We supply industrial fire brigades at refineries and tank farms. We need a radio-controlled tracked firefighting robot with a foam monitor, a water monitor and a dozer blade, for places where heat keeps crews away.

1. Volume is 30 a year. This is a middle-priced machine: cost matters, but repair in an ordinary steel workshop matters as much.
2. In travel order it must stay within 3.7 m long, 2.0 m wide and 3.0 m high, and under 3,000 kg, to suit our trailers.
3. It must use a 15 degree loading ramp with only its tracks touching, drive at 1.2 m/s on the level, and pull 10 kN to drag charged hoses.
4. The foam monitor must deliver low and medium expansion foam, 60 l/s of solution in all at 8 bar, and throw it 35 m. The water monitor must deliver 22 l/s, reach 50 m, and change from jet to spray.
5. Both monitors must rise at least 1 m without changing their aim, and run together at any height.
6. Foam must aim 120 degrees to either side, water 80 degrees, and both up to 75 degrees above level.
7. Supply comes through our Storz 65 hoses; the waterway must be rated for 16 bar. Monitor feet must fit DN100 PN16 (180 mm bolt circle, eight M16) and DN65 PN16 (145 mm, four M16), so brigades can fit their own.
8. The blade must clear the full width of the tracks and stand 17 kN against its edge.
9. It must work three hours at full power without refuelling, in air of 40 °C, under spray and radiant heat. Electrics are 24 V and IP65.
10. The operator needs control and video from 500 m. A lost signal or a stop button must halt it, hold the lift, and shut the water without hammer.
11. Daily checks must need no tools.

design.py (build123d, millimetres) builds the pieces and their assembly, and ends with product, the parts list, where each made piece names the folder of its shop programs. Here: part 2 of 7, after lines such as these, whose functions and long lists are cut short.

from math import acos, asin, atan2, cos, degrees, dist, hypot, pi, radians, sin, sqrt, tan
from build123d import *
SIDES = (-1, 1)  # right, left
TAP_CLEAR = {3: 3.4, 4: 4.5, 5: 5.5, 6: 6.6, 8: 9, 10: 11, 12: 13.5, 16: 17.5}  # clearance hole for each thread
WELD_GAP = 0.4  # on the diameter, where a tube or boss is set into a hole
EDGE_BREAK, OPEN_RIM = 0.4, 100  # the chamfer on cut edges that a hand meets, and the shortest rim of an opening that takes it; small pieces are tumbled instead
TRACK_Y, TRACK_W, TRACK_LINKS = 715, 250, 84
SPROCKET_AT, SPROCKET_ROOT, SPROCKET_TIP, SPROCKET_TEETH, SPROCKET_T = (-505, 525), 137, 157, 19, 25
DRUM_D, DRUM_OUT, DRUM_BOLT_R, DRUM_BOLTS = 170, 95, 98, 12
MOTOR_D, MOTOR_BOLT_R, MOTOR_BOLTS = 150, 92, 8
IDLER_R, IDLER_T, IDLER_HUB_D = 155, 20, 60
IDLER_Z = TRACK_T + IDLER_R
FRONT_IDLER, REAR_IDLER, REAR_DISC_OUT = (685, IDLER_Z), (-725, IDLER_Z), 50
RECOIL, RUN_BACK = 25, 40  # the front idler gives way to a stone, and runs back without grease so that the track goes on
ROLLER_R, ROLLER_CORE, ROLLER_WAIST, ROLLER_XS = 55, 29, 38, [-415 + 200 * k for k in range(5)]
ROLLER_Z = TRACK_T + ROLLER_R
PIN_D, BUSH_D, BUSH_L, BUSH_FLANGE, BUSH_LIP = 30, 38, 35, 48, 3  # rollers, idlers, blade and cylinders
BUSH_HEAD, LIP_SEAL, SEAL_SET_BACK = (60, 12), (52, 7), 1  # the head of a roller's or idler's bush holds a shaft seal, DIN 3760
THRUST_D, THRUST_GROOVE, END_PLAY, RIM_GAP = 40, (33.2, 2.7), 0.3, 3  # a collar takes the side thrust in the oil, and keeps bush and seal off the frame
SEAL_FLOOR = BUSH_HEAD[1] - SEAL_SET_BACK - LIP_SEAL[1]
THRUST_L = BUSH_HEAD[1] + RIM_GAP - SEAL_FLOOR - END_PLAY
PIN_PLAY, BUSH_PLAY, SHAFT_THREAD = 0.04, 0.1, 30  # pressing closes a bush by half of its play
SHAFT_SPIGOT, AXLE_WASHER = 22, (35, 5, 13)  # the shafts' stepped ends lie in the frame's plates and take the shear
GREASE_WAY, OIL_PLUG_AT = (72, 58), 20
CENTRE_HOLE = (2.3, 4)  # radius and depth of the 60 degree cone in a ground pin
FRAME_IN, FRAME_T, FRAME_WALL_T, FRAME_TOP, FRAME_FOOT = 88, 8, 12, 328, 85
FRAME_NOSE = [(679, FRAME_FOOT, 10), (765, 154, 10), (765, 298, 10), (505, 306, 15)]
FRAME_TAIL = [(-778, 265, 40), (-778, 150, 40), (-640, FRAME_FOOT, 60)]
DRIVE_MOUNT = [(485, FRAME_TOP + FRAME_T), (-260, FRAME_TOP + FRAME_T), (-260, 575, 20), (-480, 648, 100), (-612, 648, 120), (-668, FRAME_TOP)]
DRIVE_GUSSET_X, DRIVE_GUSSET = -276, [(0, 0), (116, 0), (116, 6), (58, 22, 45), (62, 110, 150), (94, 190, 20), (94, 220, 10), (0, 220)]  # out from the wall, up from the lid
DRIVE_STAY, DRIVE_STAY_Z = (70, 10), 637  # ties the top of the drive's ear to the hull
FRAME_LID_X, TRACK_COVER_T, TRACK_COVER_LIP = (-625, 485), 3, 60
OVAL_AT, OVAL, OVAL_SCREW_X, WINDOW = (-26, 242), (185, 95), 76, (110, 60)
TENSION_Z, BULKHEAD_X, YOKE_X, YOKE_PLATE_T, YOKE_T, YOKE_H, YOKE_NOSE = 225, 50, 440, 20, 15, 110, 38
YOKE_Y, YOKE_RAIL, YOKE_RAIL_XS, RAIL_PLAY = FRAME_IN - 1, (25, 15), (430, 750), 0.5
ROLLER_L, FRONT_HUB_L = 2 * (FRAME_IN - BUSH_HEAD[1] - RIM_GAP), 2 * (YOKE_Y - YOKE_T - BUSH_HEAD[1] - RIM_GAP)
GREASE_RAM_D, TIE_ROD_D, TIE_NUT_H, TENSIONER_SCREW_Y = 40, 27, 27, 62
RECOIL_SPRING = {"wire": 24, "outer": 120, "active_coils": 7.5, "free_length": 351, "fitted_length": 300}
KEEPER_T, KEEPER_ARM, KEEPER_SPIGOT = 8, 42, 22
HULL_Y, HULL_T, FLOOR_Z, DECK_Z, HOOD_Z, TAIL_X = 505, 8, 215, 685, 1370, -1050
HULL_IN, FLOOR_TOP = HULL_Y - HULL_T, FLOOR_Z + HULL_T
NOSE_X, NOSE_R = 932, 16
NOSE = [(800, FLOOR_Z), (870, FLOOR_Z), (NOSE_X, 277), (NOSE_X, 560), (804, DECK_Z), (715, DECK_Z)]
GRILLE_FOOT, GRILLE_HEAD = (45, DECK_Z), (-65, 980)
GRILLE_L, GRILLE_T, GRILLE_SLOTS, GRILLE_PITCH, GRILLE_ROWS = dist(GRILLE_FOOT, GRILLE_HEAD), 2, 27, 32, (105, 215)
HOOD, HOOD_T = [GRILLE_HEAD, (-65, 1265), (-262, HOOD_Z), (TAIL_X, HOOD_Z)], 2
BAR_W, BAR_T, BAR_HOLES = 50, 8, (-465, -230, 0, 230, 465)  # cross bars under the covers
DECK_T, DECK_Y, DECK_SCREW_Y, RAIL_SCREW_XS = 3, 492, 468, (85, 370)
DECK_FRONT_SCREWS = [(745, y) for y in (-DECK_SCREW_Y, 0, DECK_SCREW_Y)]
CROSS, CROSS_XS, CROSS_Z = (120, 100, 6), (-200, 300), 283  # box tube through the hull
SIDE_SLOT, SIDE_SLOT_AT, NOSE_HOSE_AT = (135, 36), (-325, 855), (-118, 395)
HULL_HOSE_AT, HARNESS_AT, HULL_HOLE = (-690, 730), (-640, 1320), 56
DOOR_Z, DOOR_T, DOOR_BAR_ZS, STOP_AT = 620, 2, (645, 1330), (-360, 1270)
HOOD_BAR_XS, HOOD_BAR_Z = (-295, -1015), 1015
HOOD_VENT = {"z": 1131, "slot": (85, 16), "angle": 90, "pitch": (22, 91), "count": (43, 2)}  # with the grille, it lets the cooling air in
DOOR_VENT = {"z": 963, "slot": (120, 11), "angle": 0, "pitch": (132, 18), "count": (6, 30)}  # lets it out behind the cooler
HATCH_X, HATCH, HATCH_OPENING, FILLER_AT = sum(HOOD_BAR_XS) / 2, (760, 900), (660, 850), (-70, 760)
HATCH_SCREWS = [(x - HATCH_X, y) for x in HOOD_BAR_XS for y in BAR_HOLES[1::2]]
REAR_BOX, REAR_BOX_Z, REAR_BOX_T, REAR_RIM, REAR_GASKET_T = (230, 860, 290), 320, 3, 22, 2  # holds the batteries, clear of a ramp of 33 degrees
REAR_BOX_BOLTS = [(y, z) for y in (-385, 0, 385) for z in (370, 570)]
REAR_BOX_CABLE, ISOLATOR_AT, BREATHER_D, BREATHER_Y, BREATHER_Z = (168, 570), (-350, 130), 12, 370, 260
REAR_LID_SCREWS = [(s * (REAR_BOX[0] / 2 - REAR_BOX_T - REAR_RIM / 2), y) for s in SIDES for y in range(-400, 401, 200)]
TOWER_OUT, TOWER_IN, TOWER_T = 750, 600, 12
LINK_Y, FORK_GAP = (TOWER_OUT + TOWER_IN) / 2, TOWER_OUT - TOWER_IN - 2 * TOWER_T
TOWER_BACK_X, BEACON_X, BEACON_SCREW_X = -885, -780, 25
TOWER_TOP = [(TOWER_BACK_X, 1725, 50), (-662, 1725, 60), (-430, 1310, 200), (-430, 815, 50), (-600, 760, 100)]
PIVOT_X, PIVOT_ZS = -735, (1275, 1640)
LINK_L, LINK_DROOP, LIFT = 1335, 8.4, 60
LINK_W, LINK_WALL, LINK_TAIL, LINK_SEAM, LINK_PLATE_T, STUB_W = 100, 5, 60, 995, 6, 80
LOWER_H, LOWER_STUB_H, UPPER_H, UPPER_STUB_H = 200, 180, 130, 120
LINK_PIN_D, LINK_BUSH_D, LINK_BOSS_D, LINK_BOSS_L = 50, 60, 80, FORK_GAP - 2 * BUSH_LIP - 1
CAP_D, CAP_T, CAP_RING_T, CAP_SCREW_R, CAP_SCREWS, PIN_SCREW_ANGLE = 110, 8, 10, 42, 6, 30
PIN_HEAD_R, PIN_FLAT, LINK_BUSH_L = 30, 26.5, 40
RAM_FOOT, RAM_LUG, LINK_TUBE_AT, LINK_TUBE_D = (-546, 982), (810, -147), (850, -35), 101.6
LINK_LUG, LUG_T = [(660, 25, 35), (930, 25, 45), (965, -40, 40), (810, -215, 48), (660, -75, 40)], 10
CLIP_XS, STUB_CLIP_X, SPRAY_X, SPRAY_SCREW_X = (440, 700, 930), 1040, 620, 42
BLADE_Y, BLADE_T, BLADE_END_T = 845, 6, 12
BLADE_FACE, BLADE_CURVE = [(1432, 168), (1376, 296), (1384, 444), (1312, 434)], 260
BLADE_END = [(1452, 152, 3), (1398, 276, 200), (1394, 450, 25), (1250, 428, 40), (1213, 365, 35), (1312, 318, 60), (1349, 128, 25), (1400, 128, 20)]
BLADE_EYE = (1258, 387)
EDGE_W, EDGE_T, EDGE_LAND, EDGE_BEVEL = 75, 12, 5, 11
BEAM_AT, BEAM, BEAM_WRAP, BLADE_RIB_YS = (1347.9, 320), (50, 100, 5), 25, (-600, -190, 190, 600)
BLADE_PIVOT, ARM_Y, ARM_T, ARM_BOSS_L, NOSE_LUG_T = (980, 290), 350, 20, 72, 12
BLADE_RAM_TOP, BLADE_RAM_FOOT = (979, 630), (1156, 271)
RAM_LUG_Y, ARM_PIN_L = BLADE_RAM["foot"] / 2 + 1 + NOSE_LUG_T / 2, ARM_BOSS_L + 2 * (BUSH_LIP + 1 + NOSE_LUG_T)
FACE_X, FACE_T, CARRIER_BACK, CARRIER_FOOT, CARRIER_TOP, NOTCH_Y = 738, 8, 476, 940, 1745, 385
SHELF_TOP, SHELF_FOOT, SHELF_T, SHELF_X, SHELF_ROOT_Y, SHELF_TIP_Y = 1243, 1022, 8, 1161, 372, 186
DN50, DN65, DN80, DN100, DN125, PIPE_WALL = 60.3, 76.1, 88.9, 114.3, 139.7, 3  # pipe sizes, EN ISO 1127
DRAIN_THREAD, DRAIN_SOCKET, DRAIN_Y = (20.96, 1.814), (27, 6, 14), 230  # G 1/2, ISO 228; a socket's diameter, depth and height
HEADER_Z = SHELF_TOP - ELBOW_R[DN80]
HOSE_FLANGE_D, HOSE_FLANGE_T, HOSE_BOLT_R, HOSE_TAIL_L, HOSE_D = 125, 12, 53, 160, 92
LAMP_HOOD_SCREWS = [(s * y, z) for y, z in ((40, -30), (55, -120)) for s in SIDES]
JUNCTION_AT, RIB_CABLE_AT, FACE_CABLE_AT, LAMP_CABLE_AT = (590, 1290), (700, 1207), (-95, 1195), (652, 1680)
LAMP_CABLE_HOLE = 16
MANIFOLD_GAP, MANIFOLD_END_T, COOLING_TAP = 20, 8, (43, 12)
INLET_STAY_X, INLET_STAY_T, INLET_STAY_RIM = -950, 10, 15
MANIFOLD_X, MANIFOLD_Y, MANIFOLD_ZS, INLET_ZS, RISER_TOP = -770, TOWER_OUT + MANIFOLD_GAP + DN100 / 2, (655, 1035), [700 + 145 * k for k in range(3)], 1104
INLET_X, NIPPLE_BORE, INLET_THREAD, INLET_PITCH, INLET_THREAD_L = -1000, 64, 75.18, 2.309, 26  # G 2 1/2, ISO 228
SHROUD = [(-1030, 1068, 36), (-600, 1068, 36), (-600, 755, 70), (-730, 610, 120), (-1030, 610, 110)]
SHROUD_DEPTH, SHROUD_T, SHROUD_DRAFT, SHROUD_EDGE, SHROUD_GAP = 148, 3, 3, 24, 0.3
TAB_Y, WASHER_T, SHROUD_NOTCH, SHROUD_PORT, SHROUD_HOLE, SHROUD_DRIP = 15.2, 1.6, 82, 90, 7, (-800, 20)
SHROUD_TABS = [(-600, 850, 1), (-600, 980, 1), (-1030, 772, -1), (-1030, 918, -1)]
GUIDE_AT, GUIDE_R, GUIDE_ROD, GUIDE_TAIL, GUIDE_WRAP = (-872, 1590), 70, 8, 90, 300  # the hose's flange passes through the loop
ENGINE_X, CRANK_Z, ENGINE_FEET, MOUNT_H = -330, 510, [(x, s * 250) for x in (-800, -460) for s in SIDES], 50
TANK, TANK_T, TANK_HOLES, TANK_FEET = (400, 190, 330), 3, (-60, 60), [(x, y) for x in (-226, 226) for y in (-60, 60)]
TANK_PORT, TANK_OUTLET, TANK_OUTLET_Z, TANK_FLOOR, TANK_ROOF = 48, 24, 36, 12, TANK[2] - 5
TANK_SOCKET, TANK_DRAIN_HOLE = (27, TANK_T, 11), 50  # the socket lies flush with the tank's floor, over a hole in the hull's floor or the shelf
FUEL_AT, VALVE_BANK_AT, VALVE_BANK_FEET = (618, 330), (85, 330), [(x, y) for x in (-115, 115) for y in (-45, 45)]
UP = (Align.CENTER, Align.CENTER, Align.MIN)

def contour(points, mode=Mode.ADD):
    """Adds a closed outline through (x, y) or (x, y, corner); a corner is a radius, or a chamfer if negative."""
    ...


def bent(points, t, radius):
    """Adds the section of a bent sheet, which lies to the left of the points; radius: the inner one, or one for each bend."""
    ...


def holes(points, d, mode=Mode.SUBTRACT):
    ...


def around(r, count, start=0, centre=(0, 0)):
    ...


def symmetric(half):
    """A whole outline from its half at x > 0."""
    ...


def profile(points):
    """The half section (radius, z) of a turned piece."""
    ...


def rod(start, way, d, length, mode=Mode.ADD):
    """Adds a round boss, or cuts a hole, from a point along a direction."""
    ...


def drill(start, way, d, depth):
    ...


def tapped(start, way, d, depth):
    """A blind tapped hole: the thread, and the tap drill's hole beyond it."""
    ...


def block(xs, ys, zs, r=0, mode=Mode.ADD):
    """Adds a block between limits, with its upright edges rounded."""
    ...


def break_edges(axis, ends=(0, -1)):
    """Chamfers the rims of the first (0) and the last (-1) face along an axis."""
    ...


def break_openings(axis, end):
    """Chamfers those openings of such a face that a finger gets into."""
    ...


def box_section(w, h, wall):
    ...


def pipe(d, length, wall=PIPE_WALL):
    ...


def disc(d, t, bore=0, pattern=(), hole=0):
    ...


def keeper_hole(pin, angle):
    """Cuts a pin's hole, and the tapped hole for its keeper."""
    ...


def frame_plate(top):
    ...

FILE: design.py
def make_frame_wall():
    with BuildPart() as plate:
        with BuildSketch(Plane.XZ):
            frame_plate(DRIVE_MOUNT)
            holes([REAR_IDLER], SHAFT_SPIGOT + 0.3)
            holes([SPROCKET_AT], MOTOR_D + 0.4)
            holes(around(MOTOR_BOLT_R, MOTOR_BOLTS, 22.5, SPROCKET_AT), TAP_CLEAR[12])
        extrude(amount=FRAME_WALL_T / 2, both=True)
        break_edges(Axis.Y)
    return plate.part


def make_frame_cheek():
    with BuildPart() as plate:
        with BuildSketch(Plane.XZ):
            frame_plate([(FRAME_LID_X[1], FRAME_TOP), DRIVE_MOUNT[-1]])
            holes([REAR_IDLER], PIN_D + 0.3)
            with Locations(OVAL_AT):
                SlotOverall(*WINDOW, mode=Mode.SUBTRACT)
            holes(around(OVAL_SCREW_X, 2, 0, OVAL_AT), 6)
        extrude(amount=FRAME_T / 2, both=True)
    return plate.part


def make_frame_lid():
    with BuildPart() as plate:
        block(FRAME_LID_X, (-FRAME_IN - 1, FRAME_IN + 1), (0, FRAME_T))
    return plate.part


def make_frame_bulkhead():
    with BuildPart() as plate:
        with BuildSketch(Plane.YZ):
            contour(symmetric([(FRAME_IN, 170 - TENSION_Z), (FRAME_IN, FRAME_TOP - TENSION_Z)]))
            holes([(0, 0)], 32)
            holes(around(TENSIONER_SCREW_Y, 2), TAP_CLEAR[10])
        extrude(amount=FRAME_WALL_T)
    return plate.part


def make_drive_gusset():
    with BuildPart() as gusset:
        with BuildSketch(Plane.YZ):
            contour(DRIVE_GUSSET)
        extrude(amount=FRAME_WALL_T / 2, both=True)
    return gusset.part


def make_drive_stay():
    with BuildPart() as bar:
        Box(DRIVE_STAY[0], DRIVE_STAY[1], TRACK_Y - FRAME_IN - FRAME_WALL_T - HULL_Y, align=UP)
    return bar.part


def make_yoke_rail():
    with BuildPart() as bar:  # each cheek of the yoke slides between two of them
        Box(*YOKE_RAIL, YOKE_RAIL_XS[1] - YOKE_RAIL_XS[0], align=UP)
    return bar.part


def track_cover_blank(side):
    top, face = FRAME_TOP + FRAME_T, FRAME_IN + FRAME_T
    with BuildPart() as cover:
        with BuildSketch(Plane.YZ):
            bent([(-face, FRAME_FOOT), (-face, top), (TRACK_COVER_LIP - face, top)], TRACK_COVER_T, 4)
        extrude(amount=800, both=True)
        with BuildSketch(Plane.XZ):
            contour([*FRAME_TAIL, *FRAME_NOSE, (485, 318), (485, 350), (-630, 350), (-630, FRAME_TOP), DRIVE_MOUNT[-1]])
            holes([(x, ROLLER_Z) for x in ROLLER_XS], TAP_CLEAR[12])
            with Locations(OVAL_AT):
                SlotOverall(*WINDOW, mode=Mode.SUBTRACT)
            holes(around(OVAL_SCREW_X, 2, 0, OVAL_AT), TAP_CLEAR[6])
        extrude(amount=200, both=True, mode=Mode.INTERSECT)
        if side > 0:
            mirror(about=Plane.XZ, mode=Mode.REPLACE)
    return cover.part


def track_cover(side):
    with BuildPart() as cover:
        add(track_cover_blank(side))
        rim = faces().sort_by(Axis((0, 0, 0), (0, side, 0)))[-1].outer_wire().edges()
        chamfer(rim.sort_by(Axis.Z)[:-1], EDGE_BREAK)  # all but the fold
    return cover.part


def make_right_track_cover():
    return track_cover(-1)


def make_left_track_cover():
    return track_cover(1)


def make_oval_plate():
    with BuildPart() as plate:
        with BuildSketch():
            RectangleRounded(*OVAL, 42)
            holes(around(OVAL_SCREW_X, 2), TAP_CLEAR[6])
        extrude(amount=2)
    return plate.part


def make_bush():
    (head, top), seat = BUSH_HEAD, LIP_SEAL[0]
    with BuildPart() as bush:  # pressed into a bore of BUSH_D H7
        r, bore = BUSH_D / 2 + 0.025, (PIN_D + BUSH_PLAY) / 2
        revolve(profile([(bore, SEAL_FLOOR, -0.5), (seat / 2, SEAL_FLOOR), (seat / 2, top, -0.5), (head / 2, top), (head / 2, 0), (r, 0), (r, -BUSH_L, -1), (bore, -BUSH_L, -0.5)]))
    return bush.part


def make_lip_seal():
    r, width, lip = LIP_SEAL[0] / 2 + 0.04, LIP_SEAL[1], THRUST_D / 2 - 0.2
    with BuildPart() as seal:  # oil lip inward, dust lip outward
        revolve(profile([(r - 1.5, 0), (r, 0, -0.5), (r, width), (lip, width), (lip + 1, width - 2), (lip, 1.5), (lip + 2, 1), (lip + 2, width - 2), (r - 1.5, width - 2)]))
    return seal.part


def make_thrust_collar():
    bore, r, floor = (PIN_D + PIN_PLAY) / 2, THRUST_D / 2, THRUST_GROOVE[0] / 2
    low, high = [(THRUST_L + s * THRUST_GROOVE[1]) / 2 for s in SIDES]
    with BuildPart() as collar:  # stands still against the frame, sealed on the shaft by an O-ring; the bush bears on its inner face, and the lips run on it
        revolve(profile([(bore, 0, -0.5), (r, 0, -0.8), (r, THRUST_L, -0.8), (bore, THRUST_L, -0.5), (bore, high), (floor, high), (floor, low), (bore, low)]))
    return collar.part


def make_oil_plug():
    with BuildPart() as plug:  # DIN 906 M8 x 1
        revolve(profile([(0, 0), (4, 0), (4, -8, -0.6), (0, -8)]))
        with BuildSketch():
            RegularPolygon(2, 6, major_radius=False)
        extrude(amount=-4, mode=Mode.SUBTRACT)
    return plug.part


def make_axle_washer():
    return disc(*AXLE_WASHER)  # DIN 6340


def make_roller():
    end, r, core = ROLLER_L / 2, BUSH_D / 2, ROLLER_CORE
    with BuildPart() as roller:  # the treads run outside the track's guide lugs
        revolve(profile([(r, -end, -1), (core, -end, -1), (core, -70), (ROLLER_R, -70, -2), (ROLLER_R, -ROLLER_WAIST), (core, -ROLLER_WAIST), (core, ROLLER_WAIST), (ROLLER_R, ROLLER_WAIST), (ROLLER_R, 70, -2), (core, 70), (core, end, -1), (r, end, -1)]))
        drill((0, 0, 0), (1, 0, 0), 8, core)  # filled with oil here, for life
    return roller.part


def make_roller_shaft():
    with BuildPart() as shaft:
        r, spigot, end = PIN_D / 2, SHAFT_SPIGOT / 2, FRAME_IN + FRAME_T
        revolve(profile([(0, -end), (spigot, -end, -0.5), (spigot, -FRAME_IN), (r, -FRAME_IN, -0.8), (r, FRAME_IN, -0.8), (spigot, FRAME_IN), (spigot, end, -0.5), (0, end)]))
        for s in SIDES:
            tapped((0, 0, s * end), (0, 0, -s), 12, SHAFT_THREAD)
    return shaft.part


def hub(outside, bore, length, edge=1):
    with BuildPart() as boss:
        revolve(profile([(bore / 2, -length / 2, -edge), (outside / 2, -length / 2, -edge), (outside / 2, length / 2, -edge), (bore / 2, length / 2, -edge)]))
    return boss.part


def idler_hub(length):
    with BuildPart() as boss:  # filled with oil between its bushes
        add(hub(IDLER_HUB_D, BUSH_D, length))
        drill((0, 0, OIL_PLUG_AT), (1, 0, 0), 8, IDLER_HUB_D)
    return boss.part


def make_rear_hub():
    return idler_hub(ROLLER_L)


def make_front_hub():
    return idler_hub(FRONT_HUB_L)


def make_idler_disc():
    return disc(2 * IDLER_R, IDLER_T, IDLER_HUB_D + WELD_GAP, around(90, 6), 66)


def make_yoke_cheek():
    with BuildPart() as plate:
        with BuildSketch(Plane.XZ):
            back, low = YOKE_X + YOKE_PLATE_T - FRONT_IDLER[0], TENSION_Z - IDLER_Z - YOKE_H / 2
            contour([(back, low), (YOKE_NOSE, low, 10), (YOKE_NOSE, low + YOKE_H, 10), (back, low + YOKE_H)])
            holes([(0, 0)], PIN_D + 0.2)
        extrude(amount=YOKE_T / 2, both=True)
        drill((0, 0, 0), (1, 0, 0), 10, YOKE_NOSE)
    return plate.part


def make_yoke_plate():
    with BuildPart() as plate:  # the spring's front seat; it slides on the tie rod
        with BuildSketch(Plane.YZ):
            Rectangle(2 * YOKE_Y, YOKE_H)
            Circle(TIE_ROD_D / 2 + 1, mode=Mode.SUBTRACT)
        extrude(amount=YOKE_PLATE_T)
    return plate.part


def make_tensioner_body():
    length = RECOIL_SPRING["fitted_length"]
    with BuildPart() as body:  # grease cylinder, spring seat and tie rod; its shoulder ends the recoil; origin in the seat
        rod((0, 0, 0), (-1, 0, 0), RECOIL_SPRING["outer"] + 2, 15)
        rod((0, 0, 0), (1, 0, 0), 62, length - RECOIL)
        rod((0, 0, 0), (1, 0, 0), TIE_ROD_D, length + YOKE_PLATE_T + TIE_NUT_H + 6)
        drill((-15, 0, 0), (1, 0, 0), GREASE_RAM_D + 0.1, 110 + RUN_BACK)
    return body.part


def make_tensioner_rod():
    with BuildPart() as ram:  # the grease valve stands behind the bulkhead, under the oval plate; origin on the bulkhead
        with BuildSketch(Plane.YZ):
            SlotOverall(150, 60)
            holes(around(TENSIONER_SCREW_Y, 2), 10)
        extrude(amount=10)
        rod((0, 0, 0), (1, 0, 0), GREASE_RAM_D, 173)
        rod((0, 0, 0), (-1, 0, 0), 24, 45)
        rod((0, 0, 0), (-1, 0, 0), 9, 62)
    return ram.part


def make_tensioner_nut():
    with BuildPart() as nut:  # DIN 985 M27
        with BuildSketch():
            RegularPolygon(20.5, 6, major_radius=False)
        extrude(amount=TIE_NUT_H - 7)
        rod((0, 0, 0), (0, 0, 1), 40, TIE_NUT_H)
        drill((0, 0, 0), (0, 0, 1), TIE_ROD_D, TIE_NUT_H)
    return nut.part


def make_recoil_spring():
    return pipe(RECOIL_SPRING["outer"], RECOIL_SPRING["fitted_length"], RECOIL_SPRING["wire"])


def keeper_pin(length):
    with BuildPart() as pin:  # its spigot is welded into the keeper
        r = (PIN_D - PIN_PLAY) / 2
        revolve(profile([(0, KEEPER_T + 3), (KEEPER_SPIGOT / 2, KEEPER_T + 3, -1), (KEEPER_SPIGOT / 2, 0), (r, 0), (r, -length, -1.5), (CENTRE_HOLE[0], -length), (0, CENTRE_HOLE[1] - length)]))
    return pin.part


def make_rear_axle():
    with BuildPart() as axle:  # its stepped end is bolted into the inner wall, the other lies in the cheek
        r, spigot, end = PIN_D / 2, SHAFT_SPIGOT / 2, FRAME_IN + FRAME_WALL_T - 1
        revolve(profile([(0, -end), (spigot, -end, -0.5), (spigot, -FRAME_IN), (r, -FRAME_IN, -0.8), (r, FRAME_IN + FRAME_T, -0.5), (0, FRAME_IN + FRAME_T)]))
        tapped((0, 0, -end), (0, 0, 1), 12, SHAFT_THREAD)
    return axle.part


def make_front_axle():
    with BuildPart() as axle:  # lies in the yoke's cheeks, shut in by the frame's plates
        revolve(profile([(0, -YOKE_Y), (PIN_D / 2, -YOKE_Y, -1.5), (PIN_D / 2, YOKE_Y, -1.5), (0, YOKE_Y)]))
    return axle.part


def make_keeper():
    with BuildPart() as keeper:
        with BuildSketch():
            contour([(-22, -27, 20), (KEEPER_ARM + 14, -11, 10), (KEEPER_ARM + 14, 11, 10), (-22, 27, 20)])
            holes([(0, 0)], KEEPER_SPIGOT + 0.2)
            holes([(KEEPER_ARM, 0)], TAP_CLEAR[10])
        extrude(amount=KEEPER_T)
    return keeper.part


def make_sprocket():
    with BuildPart() as sprocket:
        with BuildSketch():
            Circle(SPROCKET_ROOT)
            with PolarLocations(0, SPROCKET_TEETH):
                contour([(SPROCKET_ROOT - 4, -13), (SPROCKET_TIP, -6, 4), (SPROCKET_TIP, 6, 4), (SPROCKET_ROOT - 4, 13)])
            fillet([v for v in vertices() if abs(hypot(v.X, v.Y) - SPROCKET_ROOT) < 0.01], 3)
            Circle(DRUM_D / 2 + 0.2, mode=Mode.SUBTRACT)
            holes(around(DRUM_BOLT_R, DRUM_BOLTS), TAP_CLEAR[10])
        extrude(amount=SPROCKET_T / 2, both=True)
    return sprocket.part


def make_drive_motor():
    with BuildPart() as motor:  # piston motor, brake and spindle; z outboard
        revolve(profile([(0, -240), (MOTOR_D / 2 - 5, -240, 8), (MOTOR_D / 2 - 5, -105), (MOTOR_D / 2, -105, -1), (MOTOR_D / 2, -FRAME_IN), (106, -FRAME_IN), (106, -68, -2), (55, -68), (55, 40), (0, 40)]))
        for x, y in around(MOTOR_BOLT_R, MOTOR_BOLTS, 22.5):
            drill((x, y, -FRAME_IN), (0, 0, 1), 12, 20)
        for x in (-30, 30):
            rod((x, 0, -240), (0, 0, -1), 30, 18)
        for y in (-35, 35):  # case drain and brake release
            rod((0, y, -240), (0, 0, -1), 18, 8)
    return motor.part


def make_drive_drum():
    r, seat = DRUM_D / 2, -SPROCKET_T / 2
    with BuildPart() as drum:  # turning case of the planetary gear
        revolve(profile([(55.1, -67), (r, -67), (r, seat - 18), (110, seat - 18), (110, seat), (r, seat), (r, 45), (r - 2, 47), (r - 2, DRUM_OUT, 5), (r - 11, DRUM_OUT), (r - 11, DRUM_OUT - 3), (0, DRUM_OUT - 3), (0, 40.5), (55.1, 40.5)]))
        for x, y in around(DRUM_BOLT_R, DRUM_BOLTS):
            drill((x, y, seat), (0, 0, -1), 10, 18)
        for x, y in around(48, 2, 30):  # oil plugs
            rod((x, y, DRUM_OUT - 3), (0, 0, 1), 18, 2)
            drill((x, y, DRUM_OUT), (0, 0, -1), 8, 5)
    return drum.part


# ---------------------------------------------------------------- hull

def hull_side(right):
    with BuildPart() as plate:
        with BuildSketch(Plane.XZ):
            contour([(TAIL_X, FLOOR_Z), *[(*p, NOSE_R + HULL_T) for p in NOSE[1:-1]], GRILLE_FOOT, (*HOOD[0], 10), (*HOOD[1], 10), (*HOOD[2], 10), HOOD[3]])
            with Locations(*[(x, CROSS_Z) for x in CROSS_XS]):
                RectangleRounded(CROSS[0] + WELD_GAP, CROSS[1] + WELD_GAP, 2 * CROSS[2], mode=Mode.SUBTRACT)
            holes([SPROCKET_AT], MOTOR_D + 10)
            holes([HULL_HOSE_AT, HARNESS_AT] if right else [HULL_HOSE_AT], HULL_HOLE)
            if right:
                with Locations(SIDE_SLOT_AT):
                    SlotOverall(*SIDE_SLOT, rotation=90, mode=Mode.SUBTRACT)
            else:
                holes([FILLER_AT], TANK_PORT)
        extrude(amount=HULL_T / 2, both=True)
        break_edges(Axis.Y, [0 if right else -1])
    return plate.part


def make_right_hull_side():
    return hull_side(True)


def make_left_hull_side():
    return hull_side(False)


def make_floor():
    with BuildPart() as plate:
        with BuildSketch():
            contour([(TAIL_X, -HULL_IN), (NOSE[0][0], -HULL_IN), (NOSE[0][0], HULL_IN), (TAIL_X, HULL_IN)])
            holes(ENGINE_FEET, TAP_CLEAR[10])
            holes([(FUEL_AT[0] + x, s * FUEL_AT[1] + y) for s in SIDES for x, y in TANK_FEET if x < 0], TAP_CLEAR[8])
            holes([(VALVE_BANK_AT[0] + x, VALVE_BANK_AT[1] + y) for x, y in VALVE_BANK_FEET], 8)
            holes([(-630, 0), (150, 0)], 40)
            holes([(FUEL_AT[0], s * FUEL_AT[1]) for s in SIDES], TANK_DRAIN_HOLE)
        extrude(amount=HULL_T)
        break_edges(Axis.Z)
        break_openings(Axis.Z, 0)
    return plate.part


def make_nose():
    with BuildPart() as plate:
        with BuildSketch(Plane.XZ):
            bent(NOSE, HULL_T, NOSE_R)
        extrude(amount=HULL_IN, both=True)
        drill((NOSE_X, *NOSE_HOSE_AT), (-1, 0, 0), 40, HULL_T)
        for x, y in DECK_FRONT_SCREWS:
            drill((x, y, DECK_Z), (0, 0, -1), 8, HULL_T)
        for s in SIDES:
            for x, y in TANK_FEET[2:]:
                drill((FUEL_AT[0] + x, s * FUEL_AT[1] + y, FLOOR_Z), (0, 0, 1), TAP_CLEAR[8], HULL_T)
    return plate.part

def make_tail_plate():
    with BuildPart() as plate:
        with BuildSketch(Plane.YZ):
            contour(symmetric([(HULL_IN, FLOOR_TOP), (HULL_IN, DOOR_Z)]))
            holes(REAR_BOX_BOLTS, 8)
            holes([REAR_BOX_CABLE], 50)
        extrude(amount=HULL_T)
    return plate.part


def box_tube(section, length):
    with BuildPart() as tube:  # along y
        with BuildSketch(Plane.XZ):
            box_section(*section)
        extrude(amount=length / 2, both=True)
    return tube.part


def make_cross_member():
    return box_tube(CROSS, 2 * (TRACK_Y - FRAME_IN - FRAME_WALL_T))


def make_cross_bar():
    with BuildPart() as bar:
        with BuildSketch():
            Rectangle(BAR_W, 2 * HULL_IN)
            holes([(0, y) for y in BAR_HOLES], 8)
        extrude(amount=-BAR_T)
    return bar.part


def make_deck_rail():
    with BuildPart() as bar:
        with BuildSketch():
            contour([(60, -29), (NOSE[-1][0], -29), (NOSE[-1][0], 29), (60, 29)])
            holes([(x, 0) for x in RAIL_SCREW_XS], 8)
        extrude(amount=-BAR_T)
    return bar.part


def make_deck():
    with BuildPart() as deck:
        with BuildSketch():
            contour([(50, -DECK_Y, 4), (792, -DECK_Y, 4), (792, DECK_Y, 4), (50, DECK_Y, 4)])
            holes([*DECK_FRONT_SCREWS, *[(x, s * DECK_SCREW_Y) for x in RAIL_SCREW_XS for s in SIDES]], TAP_CLEAR[8])
        extrude(amount=DECK_T)
        break_edges(Axis.Z)
    return deck.part


def make_grille():
    with BuildPart() as grille:  # x runs down the slope, from its foot
        with BuildSketch():
            contour([(-5, -DECK_Y, 4), (-5, DECK_Y, 4), (3 - GRILLE_L, DECK_Y, 4), (3 - GRILLE_L, -DECK_Y, 4)])
            with Locations(*[(-x, 0) for x in GRILLE_ROWS]):
                with GridLocations(0, GRILLE_PITCH, 1, GRILLE_SLOTS):
                    SlotOverall(100, 16, rotation=-22, mode=Mode.SUBTRACT)
            holes([(-x, y) for x in (30, GRILLE_L - 28) for y in BAR_HOLES], TAP_CLEAR[8])
        extrude(amount=GRILLE_T)
        break_edges(Axis.Z)
        break_openings(Axis.Z, -1)
    return grille.part


def vent_slots(z, slot, angle, pitch, count, mode=Mode.SUBTRACT):
    with Locations((0, z)):
        with GridLocations(*pitch, *count):
            SlotOverall(*slot, rotation=angle, mode=mode)


def hood_blank():
    with BuildPart() as hood:
        with BuildSketch(Plane.XZ):
            bent([*HOOD[:0:-1], (HOOD[0][0], HOOD[0][1] + 2)], HOOD_T, 10)
        extrude(amount=HULL_Y, both=True)
        for y in BAR_HOLES:
            drill((HOOD[0][0], y, HOOD_BAR_Z), (1, 0, 0), TAP_CLEAR[8], HOOD_T)
            for x in HOOD_BAR_XS:
                drill((x, y, HOOD_Z), (0, 0, 1), TAP_CLEAR[8], HOOD_T)
        with BuildSketch(Plane.XY.offset(HOOD_Z)):
            with Locations((HATCH_X, 0)):
                RectangleRounded(*HATCH_OPENING, 30)
        extrude(amount=HOOD_T, mode=Mode.SUBTRACT)
        with BuildSketch(Plane.YZ.offset(HOOD[0][0])):
            vent_slots(**HOOD_VENT, mode=Mode.ADD)
        extrude(amount=HOOD_T, mode=Mode.SUBTRACT)
    return hood.part


def make_hood():
    with BuildPart() as hood:
        add(hood_blank())
        break_edges(Axis.Y)
        chamfer(faces().sort_by(Axis.X)[0].edges().filter_by(Axis.Y), EDGE_BREAK)
        break_openings(Axis.X, -1)
    return hood.part


def make_hatch():
    with BuildPart() as hatch:  # comes off without tools, over the oil tank's filler, the radiator cap and the engine
        with BuildSketch():
            RectangleRounded(*HATCH, 30)
            holes(HATCH_SCREWS, TAP_CLEAR[8])
        extrude(amount=HOOD_T)
        break_edges(Axis.Z)
    return hatch.part


def make_thumb_screw():
    with BuildPart() as screw:  # DIN 653 M8 x 16
        revolve(profile([(0, 6), (15, 6, -0.6), (15, 0, -0.6), (4, 0), (4, -16, -0.6), (0, -16)]))
    return screw.part


def make_rear_door():
    with BuildPart() as door:
        with BuildSketch(Plane.YZ):
            contour(symmetric([(HULL_Y, DOOR_Z, 4), (HULL_Y, HOOD_Z, 4)]))
            vent_slots(**DOOR_VENT)
            holes([(y, z) for y in BAR_HOLES for z in DOOR_BAR_ZS], TAP_CLEAR[8])
            holes([STOP_AT], 22.4)
            holes([(445, 1000)], 60)
        extrude(amount=-DOOR_T)
        break_edges(Axis.X)
        break_openings(Axis.X, 0)
    return door.part


def rear_box_blank():
    x, z = REAR_BOX[0] / 2, REAR_BOX[2]
    with BuildPart() as box:
        with BuildSketch(Plane.XZ):
            bent([(-x, z), (-x, 0), (x, 0)], REAR_BOX_T, 4)
        extrude(amount=REAR_BOX[1] / 2 - REAR_BOX_T, both=True)
        drill((-x, *ISOLATOR_AT), (1, 0, 0), 22.4, REAR_BOX_T)
        drill((-x, 0, BREATHER_Z), (1, 0, 0), BREATHER_D, REAR_BOX_T)
        for s in SIDES:
            drill((0, s * BREATHER_Y, 0), (0, 0, 1), BREATHER_D, REAR_BOX_T)
    return box.part


def make_rear_box():
    with BuildPart() as box:
        add(rear_box_blank())
        chamfer(edges().filter_by(Axis.Y).group_by(Axis.Z)[-1], EDGE_BREAK)
    return box.part


def make_breather():
    r, t = BREATHER_D / 2, REAR_BOX_T
    with BuildPart() as valve:  # its lips let gas and water out, and nothing in
        revolve(profile([(r - 2, -2), (r + 3, -2), (r + 3, 0), (r, 0), (r, t), (r + 1, t), (2, t + 12), (0.2, t + 12), (r - 2, t)]))
    return valve.part


def make_rear_box_front():
    with BuildPart() as plate:
        with BuildSketch(Plane.YZ):
            contour(symmetric([(REAR_BOX[1] / 2 - REAR_BOX_T, REAR_BOX_Z + REAR_BOX_T), (REAR_BOX[1] / 2 - REAR_BOX_T, REAR_BOX_Z + REAR_BOX[2])]))
            holes(REAR_BOX_BOLTS, TAP_CLEAR[8])
            holes([REAR_BOX_CABLE], 50)
        extrude(amount=-REAR_BOX_T)
    return plate.part


def make_rear_box_end():
    x, _, z = REAR_BOX
    with BuildPart() as plate:
        with BuildSketch(Plane.XZ):
            contour([(-x / 2, 0, 4 + REAR_BOX_T), (x / 2, 0), (x / 2, z), (-x / 2, z)])
        extrude(amount=REAR_BOX_T / 2, both=True)
    return plate.part


def rear_box_rim(screw, t):
    length, width = REAR_BOX[0] - 2 * REAR_BOX_T, REAR_BOX[1] - 2 * REAR_BOX_T
    with BuildPart() as rim:
        with BuildSketch():
            Rectangle(length, width)
            RectangleRounded(length - 2 * REAR_RIM, width - 2 * REAR_RIM, 6, mode=Mode.SUBTRACT)
            holes(REAR_LID_SCREWS, screw)
        extrude(amount=t)
    return rim.part


def make_rear_box_rail():
    return rear_box_rim(6, -6)  # runs all round under the gasket


def make_rear_box_gasket():
    return rear_box_rim(TAP_CLEAR[6], REAR_GASKET_T + 1)  # the lid squeezes it by a third


def make_rear_box_lid():
    with BuildPart() as lid:
        with BuildSketch():
            RectangleRounded(REAR_BOX[0] - 2, REAR_BOX[1], 4)
            holes(REAR_LID_SCREWS, TAP_CLEAR[6])
        extrude(amount=2)
        break_edges(Axis.Z)
    return lid.part


def make_tow_lug():
    with BuildPart() as lug:
        with BuildSketch(Plane.XZ):
            contour([(NOSE_X, 515), (NOSE_X, 345), (1105, 365, 30)])
            holes([(1030, 393)], 28)
        extrude(amount=NOSE_LUG_T / 2, both=True)
    return lug.part


def make_arm_lug():
    x, z = BLADE_PIVOT
    with BuildPart() as lug:
        with BuildSketch(Plane.XZ):
            contour([(NOSE_X, 385), (NOSE_X, 290), (NOSE_X + 4, z - 42, 15), (x + 40, z - 42, 35), (x + 40, z + 30, 35)])
            keeper_hole(BLADE_PIVOT, 115)
        extrude(amount=NOSE_LUG_T / 2, both=True)
    return lug.part


def make_nose_lug():
    (x, z), (a, b) = BLADE_RAM_TOP, NOSE[3:5]
    with BuildPart() as lug:
        with BuildSketch(Plane.XZ):
            contour([(NOSE_X, 480), (NOSE_X + 18, 495), (NOSE_X + 22, 580, 30), (x + 36, z - 30, 25), (x + 36, z + 36, 30), (a[0] + 0.85 * (b[0] - a[0]), a[1] + 0.85 * (b[1] - a[1])), (*a, NOSE_R + HULL_T)])
            keeper_hole(BLADE_RAM_TOP, 180)
        extrude(amount=NOSE_LUG_T / 2, both=True)
    return lug.part


# ---------------------------------------------------------------- towers and lift

def tower_holes():
    holes([(PIVOT_X, z) for z in PIVOT_ZS], LINK_PIN_D + 0.2)
    keeper_hole(RAM_FOOT, 0)


def make_tower_cheek():
    with BuildPart() as plate:
        with BuildSketch(Plane.XZ):
            contour([*TOWER_TOP, (-730, 612, 120), (-1030, 612, 110), (-1030, 1068, 20), (TOWER_BACK_X, 1068, 20)])
            tower_holes()
        extrude(amount=TOWER_T / 2, both=True)
        break_edges(Axis.Y)
    return plate.part


def make_tower_wall():
    with BuildPart() as plate:
        with BuildSketch(Plane.XZ):
            contour([*TOWER_TOP, (TOWER_BACK_X, 780, 20)])
            tower_holes()
        extrude(amount=TOWER_T / 2, both=True)
        break_edges(Axis.Y)
        for s in SIDES:
            tapped((BEACON_X + s * BEACON_SCREW_X, 0, TOWER_TOP[0][1]), (0, 0, -1), 6, 10)
    return plate.part


def make_tower_back():
    with BuildPart() as plate:
        with BuildSketch(Plane.YZ):
            contour(symmetric([(FORK_GAP / 2, 800), (FORK_GAP / 2, 1670)]))
        extrude(amount=HULL_T)
        break_edges(Axis.Z)
    return plate.part


def make_tower_stay():
    return box_tube(CROSS, TOWER_IN - HULL_Y)


def link_tube(w, h, start, end, pin):
    with BuildPart() as tube:  # x from the link's rear pin
        with BuildSketch(Plane.YZ.offset(start)):
            box_section(w, h, LINK_WALL)
        extrude(amount=end - start)
        drill((pin, -w, 0), (0, 1, 0), LINK_BOSS_D + WELD_GAP, 2 * w)
    return tube.part


def make_lower_link():
    with BuildPart() as link:
        add(link_tube(LINK_W, LOWER_H, -LINK_TAIL, LINK_SEAM, 0))
        for x in CLIP_XS:
            drill((x, 0, LOWER_H / 2), (0, 0, -1), 5, LINK_WALL)
    return link.part


def make_upper_link():
    with BuildPart() as link:
        add(link_tube(LINK_W, UPPER_H, -LINK_TAIL, LINK_SEAM, 0))
        for s in SIDES:
            drill((SPRAY_X + SPRAY_SCREW_X * s, 0, UPPER_H / 2), (0, 0, -1), 5, LINK_WALL)
    return link.part


def make_lower_stub():
    with BuildPart() as stub:
        add(link_tube(STUB_W, LOWER_STUB_H, LINK_SEAM + LINK_PLATE_T, LINK_L + LINK_TAIL, LINK_L))
        drill((STUB_CLIP_X, 0, LOWER_STUB_H / 2), (0, 0, -1), 5, LINK_WALL)
    return stub.part


def make_upper_stub():
    return link_tube(STUB_W, UPPER_STUB_H, LINK_SEAM + LINK_PLATE_T, LINK_L + LINK_TAIL, LINK_L)


def link_plate(h):
    with BuildPart() as plate:
        with BuildSketch(Plane.YZ):
            RectangleRounded(LINK_W, h, 2 * LINK_WALL)
            Circle(5, mode=Mode.SUBTRACT)  # vent for welding
        extrude(amount=LINK_PLATE_T)
    return plate.part


def make_lower_link_plate():
    return link_plate(LOWER_H)


def make_upper_link_plate():
    return link_plate(UPPER_H)


def make_link_boss():
    return hub(LINK_BOSS_D, LINK_BUSH_D, LINK_BOSS_L)


def make_link_bush():
    with BuildPart() as bush:
        r, bore = LINK_BUSH_D / 2 + 0.03, (LINK_PIN_D + BUSH_PLAY) / 2
        revolve(profile([(bore, BUSH_LIP, -0.5), (38, BUSH_LIP), (38, 0), (r, 0), (r, -LINK_BUSH_L, -1), (bore, -LINK_BUSH_L, -0.5)]))
    return bush.part


def make_link_lug():
    with BuildPart() as lug:
        with BuildSketch(Plane.XZ):
            contour(LINK_LUG)
            keeper_hole(RAM_LUG, 50)
        extrude(amount=LUG_T / 2, both=True)
    return lug.part


def make_link_cross_tube():
    return pipe(LINK_TUBE_D, 2 * (LINK_Y - LINK_W / 2 - LUG_T), LINK_WALL)


def make_link_pin():
    r, length = (LINK_PIN_D - PIN_PLAY) / 2, TOWER_OUT - TOWER_IN
    with BuildPart() as pin:  # the flat on its head keeps it from turning; grease passes through it to the room between the bushes
        revolve(profile([(0, CAP_RING_T), (PIN_HEAD_R, CAP_RING_T, -1), (PIN_HEAD_R, 0), (r, 0), (r, -length, -2), (CENTRE_HOLE[0], -length), (0, CENTRE_HOLE[1] - length)]))
        block((PIN_FLAT, PIN_HEAD_R), (-PIN_HEAD_R, PIN_HEAD_R), (0, CAP_RING_T), mode=Mode.SUBTRACT)
        drill((0, 0, CAP_RING_T), (0, 0, -1), 8, 10)
        drill((0, 0, CAP_RING_T), (0, 0, -1), 6.8, GREASE_WAY[0])
        drill((0, 0, -GREASE_WAY[1]), (1, 0, 0), 4, r)
    return pin.part


def make_cap_ring():
    with BuildPart() as ring:  # its opening has a flat for the pin's head
        add(disc(CAP_D, CAP_RING_T, 0, around(CAP_SCREW_R, CAP_SCREWS), 8))
        with BuildSketch():
            Circle(PIN_HEAD_R + 0.5)
            with Locations((PIN_FLAT + 0.5, 0)):
                Rectangle(CAP_D, CAP_D, align=(Align.MIN, Align.CENTER), mode=Mode.SUBTRACT)
        extrude(amount=CAP_RING_T, mode=Mode.SUBTRACT)
        drill((0, 0, CAP_RING_T / 2), (*around(1, 1, PIN_SCREW_ANGLE)[0], 0), 5, CAP_D)  # a set screw takes up the head's play
    return ring.part


def make_pin_cap():
    return disc(CAP_D, CAP_T, 14, around(CAP_SCREW_R, CAP_SCREWS), TAP_CLEAR[8])


def make_tower_ram_pin():
    return keeper_pin(TOWER_OUT - TOWER_IN)


def make_link_ram_pin():
    return keeper_pin(LINK_W + 2 * LUG_T)


def make_harness_clip():
    with BuildPart() as clip:  # cushioned P-clip
        rod((-8, -26, 16), (1, 0, 0), 32, 16)
        block((-8, 8), (-26, 9), (0, 3))
        drill((-8, -26, 16), (1, 0, 0), 27, 16)
        drill((0, 0, 0), (0, 0, 1), TAP_CLEAR[5], 3)
    return clip.part


def make_spray_valve():
    with BuildPart() as valve:
        block((-52, 52), (-16, 16), (0, 5), 8)
        revolve(profile([(0, 5), (29, 5), (29, 22), (26, 24), (26, 78), (29, 80), (29, 88), (0, 88)]))
        rod((0, 0, 38), (-1, 0, 0), 24, 34)
        for s in SIDES:
            drill((SPRAY_SCREW_X * s, 0, 0), (0, 0, 1), TAP_CLEAR[5], 5)
    return valve.part


def make_spray_head():
    with BuildPart() as head:
        revolve(profile([(0, 88), (10, 88), (10, 102), (21, 104), (21, 128, 6), (8, 132), (8, 140), (0, 140)]))
        for x, y in around(1, 4, 45):
            rod((0, 0, 116), (x, y, 0), 12, 27)
    return head.part


def make_beacon_foot():
    with BuildPart() as foot:  # also the aerial's foot
        block((-34, 34), (-6, 6), (0, 4), 3)
        rod((0, 0, 4), (0, 0, 1), 12, 14)
        rod((0, 0, 18), (0, 0, 1), 36, 6)
        for s in SIDES:
            drill((s * BEACON_SCREW_X, 0, 0), (0, 0, 1), TAP_CLEAR[6], 4)
    return foot.part


def make_beacon():
    with BuildPart() as lens:
        revolve(profile([(0, 24), (41, 24), (41, 34), (39, 36), (38, 78, 8), (0, 78)]))
    return lens.part


def make_aerial():
    with BuildPart() as whip:
        revolve(profile([(0, 24), (9, 24), (9, 60), (4, 80), (3, 170), (0, 170)]))
    return whip.part


# ---------------------------------------------------------------- blade

def mouldboard_blank():
    with BuildPart() as blank:
        with BuildSketch(Plane.XZ):
            bent(BLADE_FACE, BLADE_T, (BLADE_CURVE, 14))
        extrude(amount=BLADE_Y - BLADE_END_T, both=True)
    return blank.part


def make_mouldboard():
    with BuildPart() as board:
        add(mouldboard_blank())
        across = edges().filter_by(Axis.Y).sort_by(Axis.X)
        chamfer([*across[:2], *across[-2:]], EDGE_BREAK)
    return board.part


def make_cutting_edge():
    with BuildPart() as edge:  # x runs up the mouldboard, from the bevelled edge
        with BuildSketch(Plane.XZ):
            contour([(0, -EDGE_T, -EDGE_BREAK), (0, EDGE_LAND - EDGE_T), (EDGE_BEVEL, 0), (EDGE_W, 0), (EDGE_W, -EDGE_T, -EDGE_BREAK)])
        extrude(amount=BLADE_Y - BLADE_END_T, both=True)
    return edge.part


def make_blade_end():
    with BuildPart() as plate:
        with BuildSketch(Plane.XZ):
            contour(BLADE_END)
            holes([BLADE_EYE], 28)
        extrude(amount=BLADE_END_T / 2, both=True)
        break_edges(Axis.Y)
    return plate.part


def make_blade_beam():
    return box_tube(BEAM, 2 * (BLADE_Y - BLADE_END_T))


def behind_board(k, s, off=0):
    """A point behind the mouldboard's lower (0) or upper (1) flat: s up from the flat's start, and off its back."""
    foot, rise = Vector(BLADE_FACE[k]), (Vector(BLADE_FACE[k + 1]) - Vector(BLADE_FACE[k])).normalized()
    return tuple(foot + rise * s + Vector(-rise.Y, rise.X) * (BLADE_T + off))[:2]


def make_blade_rib():
    under = BEAM_AT[1] - BEAM[1] / 2
    with BuildPart() as rib:
        with BuildSketch(Plane.XZ):
            contour([behind_board(0, 4), behind_board(0, 76), (BEAM_AT[0] + 15, under), (BEAM_AT[0] - 15, under), behind_board(0, 4, 14)])
        extrude(amount=5, both=True)
    return rib.part


def beam_bracket(pin, r):
    """The outline of a plate that reaches from a pin to the blade's beam, and over and under it to the mouldboard."""
    back, front, low, high, corner = BEAM_AT[0] - BEAM[0] / 2, BEAM_AT[0] + 15, BEAM_AT[1] - BEAM[1] / 2, BEAM_AT[1] + BEAM[1] / 2, 2 * BEAM[2] - 2
    jaw = [behind_board(0, 45), behind_board(0, 76), (front, low), (back, low, corner), (back, high + WELD_GAP, corner), (front, high + WELD_GAP), behind_board(1, 82), behind_board(1, 108)]
    contour([*jaw, (back - 10, high + BEAM_WRAP, 30), (back - 90, high - BEAM_WRAP, 80), (pin[0] - r, pin[1] + r - 4, r - 8), (pin[0] - r, pin[1] - r, r - 4), (back, pin[1] - r, 60)])


def make_blade_arm():
    with BuildPart() as arm:
        with BuildSketch(Plane.XZ):
            beam_bracket(BLADE_PIVOT, 45)
            holes([BLADE_PIVOT], 56 + WELD_GAP)
        extrude(amount=ARM_T / 2, both=True)
        break_edges(Axis.Y)
    return arm.part


def make_arm_boss():
    return hub(56, BUSH_D, ARM_BOSS_L)


def make_arm_bush():
    with BuildPart() as bush:
        r, bore = BUSH_D / 2 + 0.025, (PIN_D + BUSH_PLAY) / 2
        revolve(profile([(bore, BUSH_LIP, -0.5), (BUSH_FLANGE / 2, BUSH_LIP), (BUSH_FLANGE / 2, 0), (r, 0), (r, -BUSH_L, -1), (bore, -BUSH_L, -0.5)]))
    return bush.part


def make_blade_lug():
    with BuildPart() as lug:
        with BuildSketch(Plane.XZ):
            beam_bracket(BLADE_RAM_FOOT, 36)
            keeper_hole(BLADE_RAM_FOOT, 0)
        extrude(amount=NOSE_LUG_T / 2, both=True)
    return lug.part


def make_arm_pin():
    top = KEEPER_T + 3
    with BuildPart() as pin:  # grease passes through it to the gap between the bushes
        add(keeper_pin(ARM_PIN_L))
        drill((0, 0, top), (0, 0, -1), 8, 10)
        drill((0, 0, top), (0, 0, -1), 6.8, top + ARM_PIN_L / 2 + 4)
        drill((0, 0, -ARM_PIN_L / 2), (1, 0, 0), 4, PIN_D)
    return pin.part


def make_blade_ram_pin():
    return keeper_pin(2 * RAM_LUG_Y + NOSE_LUG_T)


# ---------------------------------------------------------------- inlets

def make_manifold():
    with BuildPart() as tube:
        add(pipe(DN100, MANIFOLD_ZS[1] - MANIFOLD_ZS[0]))
        for z in INLET_ZS:
            drill((0, 0, z - MANIFOLD_ZS[0]), (-1, 0, 0), DN65 + WELD_GAP, DN100)
    return tube.part


def manifold_plate(bore=0):
    r, foot = DN100 / 2, TOWER_OUT - MANIFOLD_Y
    with BuildPart() as plate:  # shuts the pipe and carries it: its straight edge is welded to the tower
        with BuildSketch():
            contour([(-r, foot), (r, foot), (r, r, r), (-r, r, r)])
            if bore:
                Circle(bore / 2, mode=Mode.SUBTRACT)
        extrude(amount=MANIFOLD_END_T)
    return plate.part


def make_manifold_end():
    return manifold_plate(DRAIN_THREAD[0])


def make_drain_valve():
    with BuildPart() as valve:  # pressure shuts it, and a spring opens it when the pressure is gone
        with BuildSketch():
            RegularPolygon(13.5, 6, major_radius=False)
        extrude(amount=16)
        rod((0, 0, 0), (0, 0, -1), DRAIN_THREAD[0], MANIFOLD_END_T)
        drill((0, 0, 16), (0, 0, -1), 12, 8)
    return valve.part


def make_manifold_top():
    return manifold_plate(DN65 - 2 * PIPE_WALL)


def make_inlet_stay():
    r, foot = DN65 / 2 + INLET_STAY_RIM, TOWER_OUT - MANIFOLD_Y
    end = INLET_ZS[2] - INLET_ZS[1] + r
    with BuildPart() as plate:  # holds the nipples close behind their couplings, and leads the hoses' drag to the tower
        with BuildSketch(Plane.YZ):
            contour([(foot, -end), (r, -end, r), (r, end, r), (foot, end)])
            holes([(0, z - INLET_ZS[1]) for z in INLET_ZS], DN65 + WELD_GAP)
        extrude(amount=INLET_STAY_T / 2, both=True)
    return plate.part


def threaded_pipe(length):
    bore = NIPPLE_BORE / 2
    with BuildPart() as nipple:  # G 2 1/2 at z = 0
        revolve(profile([(bore, 0), (INLET_THREAD / 2, 0, -1.8), (INLET_THREAD / 2, -INLET_THREAD_L), (35.8, -INLET_THREAD_L), (35.8, -INLET_THREAD_L - 6), (DN65 / 2, -INLET_THREAD_L - 6), (DN65 / 2, -length), (bore, -length)]))
    return nipple.part


def make_inlet_nipple():
    return threaded_pipe(MANIFOLD_X - 42 - INLET_X)


def make_inlet_coupling():
    with BuildPart() as coupling:  # Storz 65 with a non-return flap
        revolve(profile([(INLET_THREAD / 2, -22), (43, -22), (43, 40), (57.5, 44), (57.5, 72), (30, 72), (30, 0), (INLET_THREAD / 2, 0)]))
    return coupling.part


def make_inlet_cap():
    with BuildPart() as cap:
        revolve(profile([(0, 72), (57.5, 72), (57.5, 88), (46, 106, 20), (0, 114)]))
    return cap.part


def make_riser():
    with BuildPart() as riser:
        add(pipe(DN65, RISER_TOP - MANIFOLD_ZS[1] - MANIFOLD_END_T))
        drill((0, 0, COOLING_TAP[0]), (-1, 0, 0), COOLING_TAP[1], DN65)  # the cooling line is taken off here
    return riser.part


def make_cooling_nipple():
    r = COOLING_TAP[1] / 2 - 0.1
    with BuildPart() as nipple:
        revolve(profile([(4.5, -PIPE_WALL), (r, -PIPE_WALL), (r, 0), (10, 0), (10, 12), (6.5, 12), (6.5, 28), (7.2, 28), (6, 36), (4.5, 36)]))
    return nipple.part


def make_hose_flange():
    return disc(HOSE_FLANGE_D, HOSE_FLANGE_T, DN65 - 2 * PIPE_WALL, around(HOSE_BOLT_R, 6, 30), 8)


def make_hose_tail():
    with BuildPart() as tail:  # flanged end of the braided hose, with its ferrule
        revolve(profile([(35, 2.4), (41, 2.4), (41, 0), (HOSE_FLANGE_D / 2, 0), (HOSE_FLANGE_D / 2, HOSE_FLANGE_T), (DN65 / 2, HOSE_FLANGE_T), (DN65 / 2, 100), (50, 110), (50, HOSE_TAIL_L), (HOSE_D / 2 + 1, HOSE_TAIL_L), (HOSE_D / 2 + 1, 115), (35, 110)]))
        for x, y in around(HOSE_BOLT_R, 6, 30):
            drill((x, y, 0), (0, 0, 1), TAP_CLEAR[8], HOSE_FLANGE_T)
    return tail.part


def shroud_body(inset, side):
    """The white cover's outside, or with inset its inside; the rim lies on y = 0."""
    with BuildPart() as body:
        with BuildSketch(Plane.XZ):
            contour(SHROUD)
            if inset:
                offset(amount=-inset)
        extrude(amount=SHROUD_DEPTH - inset, taper=SHROUD_DRAFT)
        fillet(body.faces().sort_by(Axis.Y)[0].edges(), SHROUD_EDGE - inset)
        if side > 0:
            mirror(about=Plane.XZ, mode=Mode.REPLACE)
    return body.part


def shroud(side):
    y = side * (MANIFOLD_Y - TOWER_OUT)
    with BuildPart() as cover:
        add(shroud_body(0, side))
        add(shroud_body(SHROUD_T, side), mode=Mode.SUBTRACT)
        with BuildSketch(Plane.XY.offset(1050)):
            with Locations((MANIFOLD_X, 0)):
                SlotCenterToCenter(2 * abs(y), SHROUD_NOTCH, rotation=90)
        extrude(amount=30, mode=Mode.SUBTRACT)
        for z in INLET_ZS:
            drill((-1040, y, z), (1, 0, 0), SHROUD_PORT, 50)
        drill((SHROUD_DRIP[0], y, SHROUD[-1][1]), (0, 0, 1), SHROUD_DRIP[1], 15)  # lets the drained water out
        for x, z, way in SHROUD_TABS:
            drill((x + 2 * way, side * TAB_Y, z), (-way, 0, 0), SHROUD_HOLE, 10)
    return cover.part


def make_right_shroud():
    return shroud(-1)


def make_left_shroud():
    return shroud(1)


def make_shroud_tab():
    with BuildPart() as tab:
        with BuildSketch():
            Rectangle(30, 30)
            Circle(3, mode=Mode.SUBTRACT)
        extrude(amount=-6)
    return tab.part


def make_hose_guide():
    with BuildPart() as guide:  # a tail along the tower, then a loop round the hose
        with BuildLine():
            Line((GUIDE_TAIL, GUIDE_R), (0, GUIDE_R))
            CenterArc((0, 0), GUIDE_R, 90, GUIDE_WRAP)
        with BuildSketch(Plane.YZ.offset(GUIDE_TAIL)):
            with Locations((GUIDE_R, 0)):
                Circle(GUIDE_ROD / 2)
        sweep()
    return guide.part


def make_guide_gusset():
    with BuildPart() as gusset:
        with BuildSketch(Plane.XZ):
            contour([(0, 0), (-95, 0), (-95, -12), (-12, -100), (0, -100)])
        extrude(amount=3, both=True)
    return gusset.part


# ---------------------------------------------------------------- carrier

def make_carrier_face():
    side = TOWER_OUT - TOWER_T
    with BuildPart() as plate:
        with BuildSketch(Plane.YZ):
            contour(symmetric([(420, SHELF_FOOT, 150), (550, 1000, 40), (578, CARRIER_FOOT, 20), (side, CARRIER_FOOT), (side, CARRIER_TOP), (NOTCH_Y, CARRIER_TOP, 185), (NOTCH_Y, SHELF_TOP, 10)]))
            holes([(0, HEADER_Z)], DN80 + 6)
            holes([FACE_CABLE_AT], 40)
            holes([(s * LINK_Y + y, CARRIER_TOP + z) for s in SIDES for y, z in LAMP_HOOD_SCREWS], 6)
            holes([(s * LAMP_CABLE_AT[0], LAMP_CABLE_AT[1]) for s in SIDES], LAMP_CABLE_HOLE)
        extrude(amount=-FACE_T)
        break_edges(Axis.X)
    return plate.part
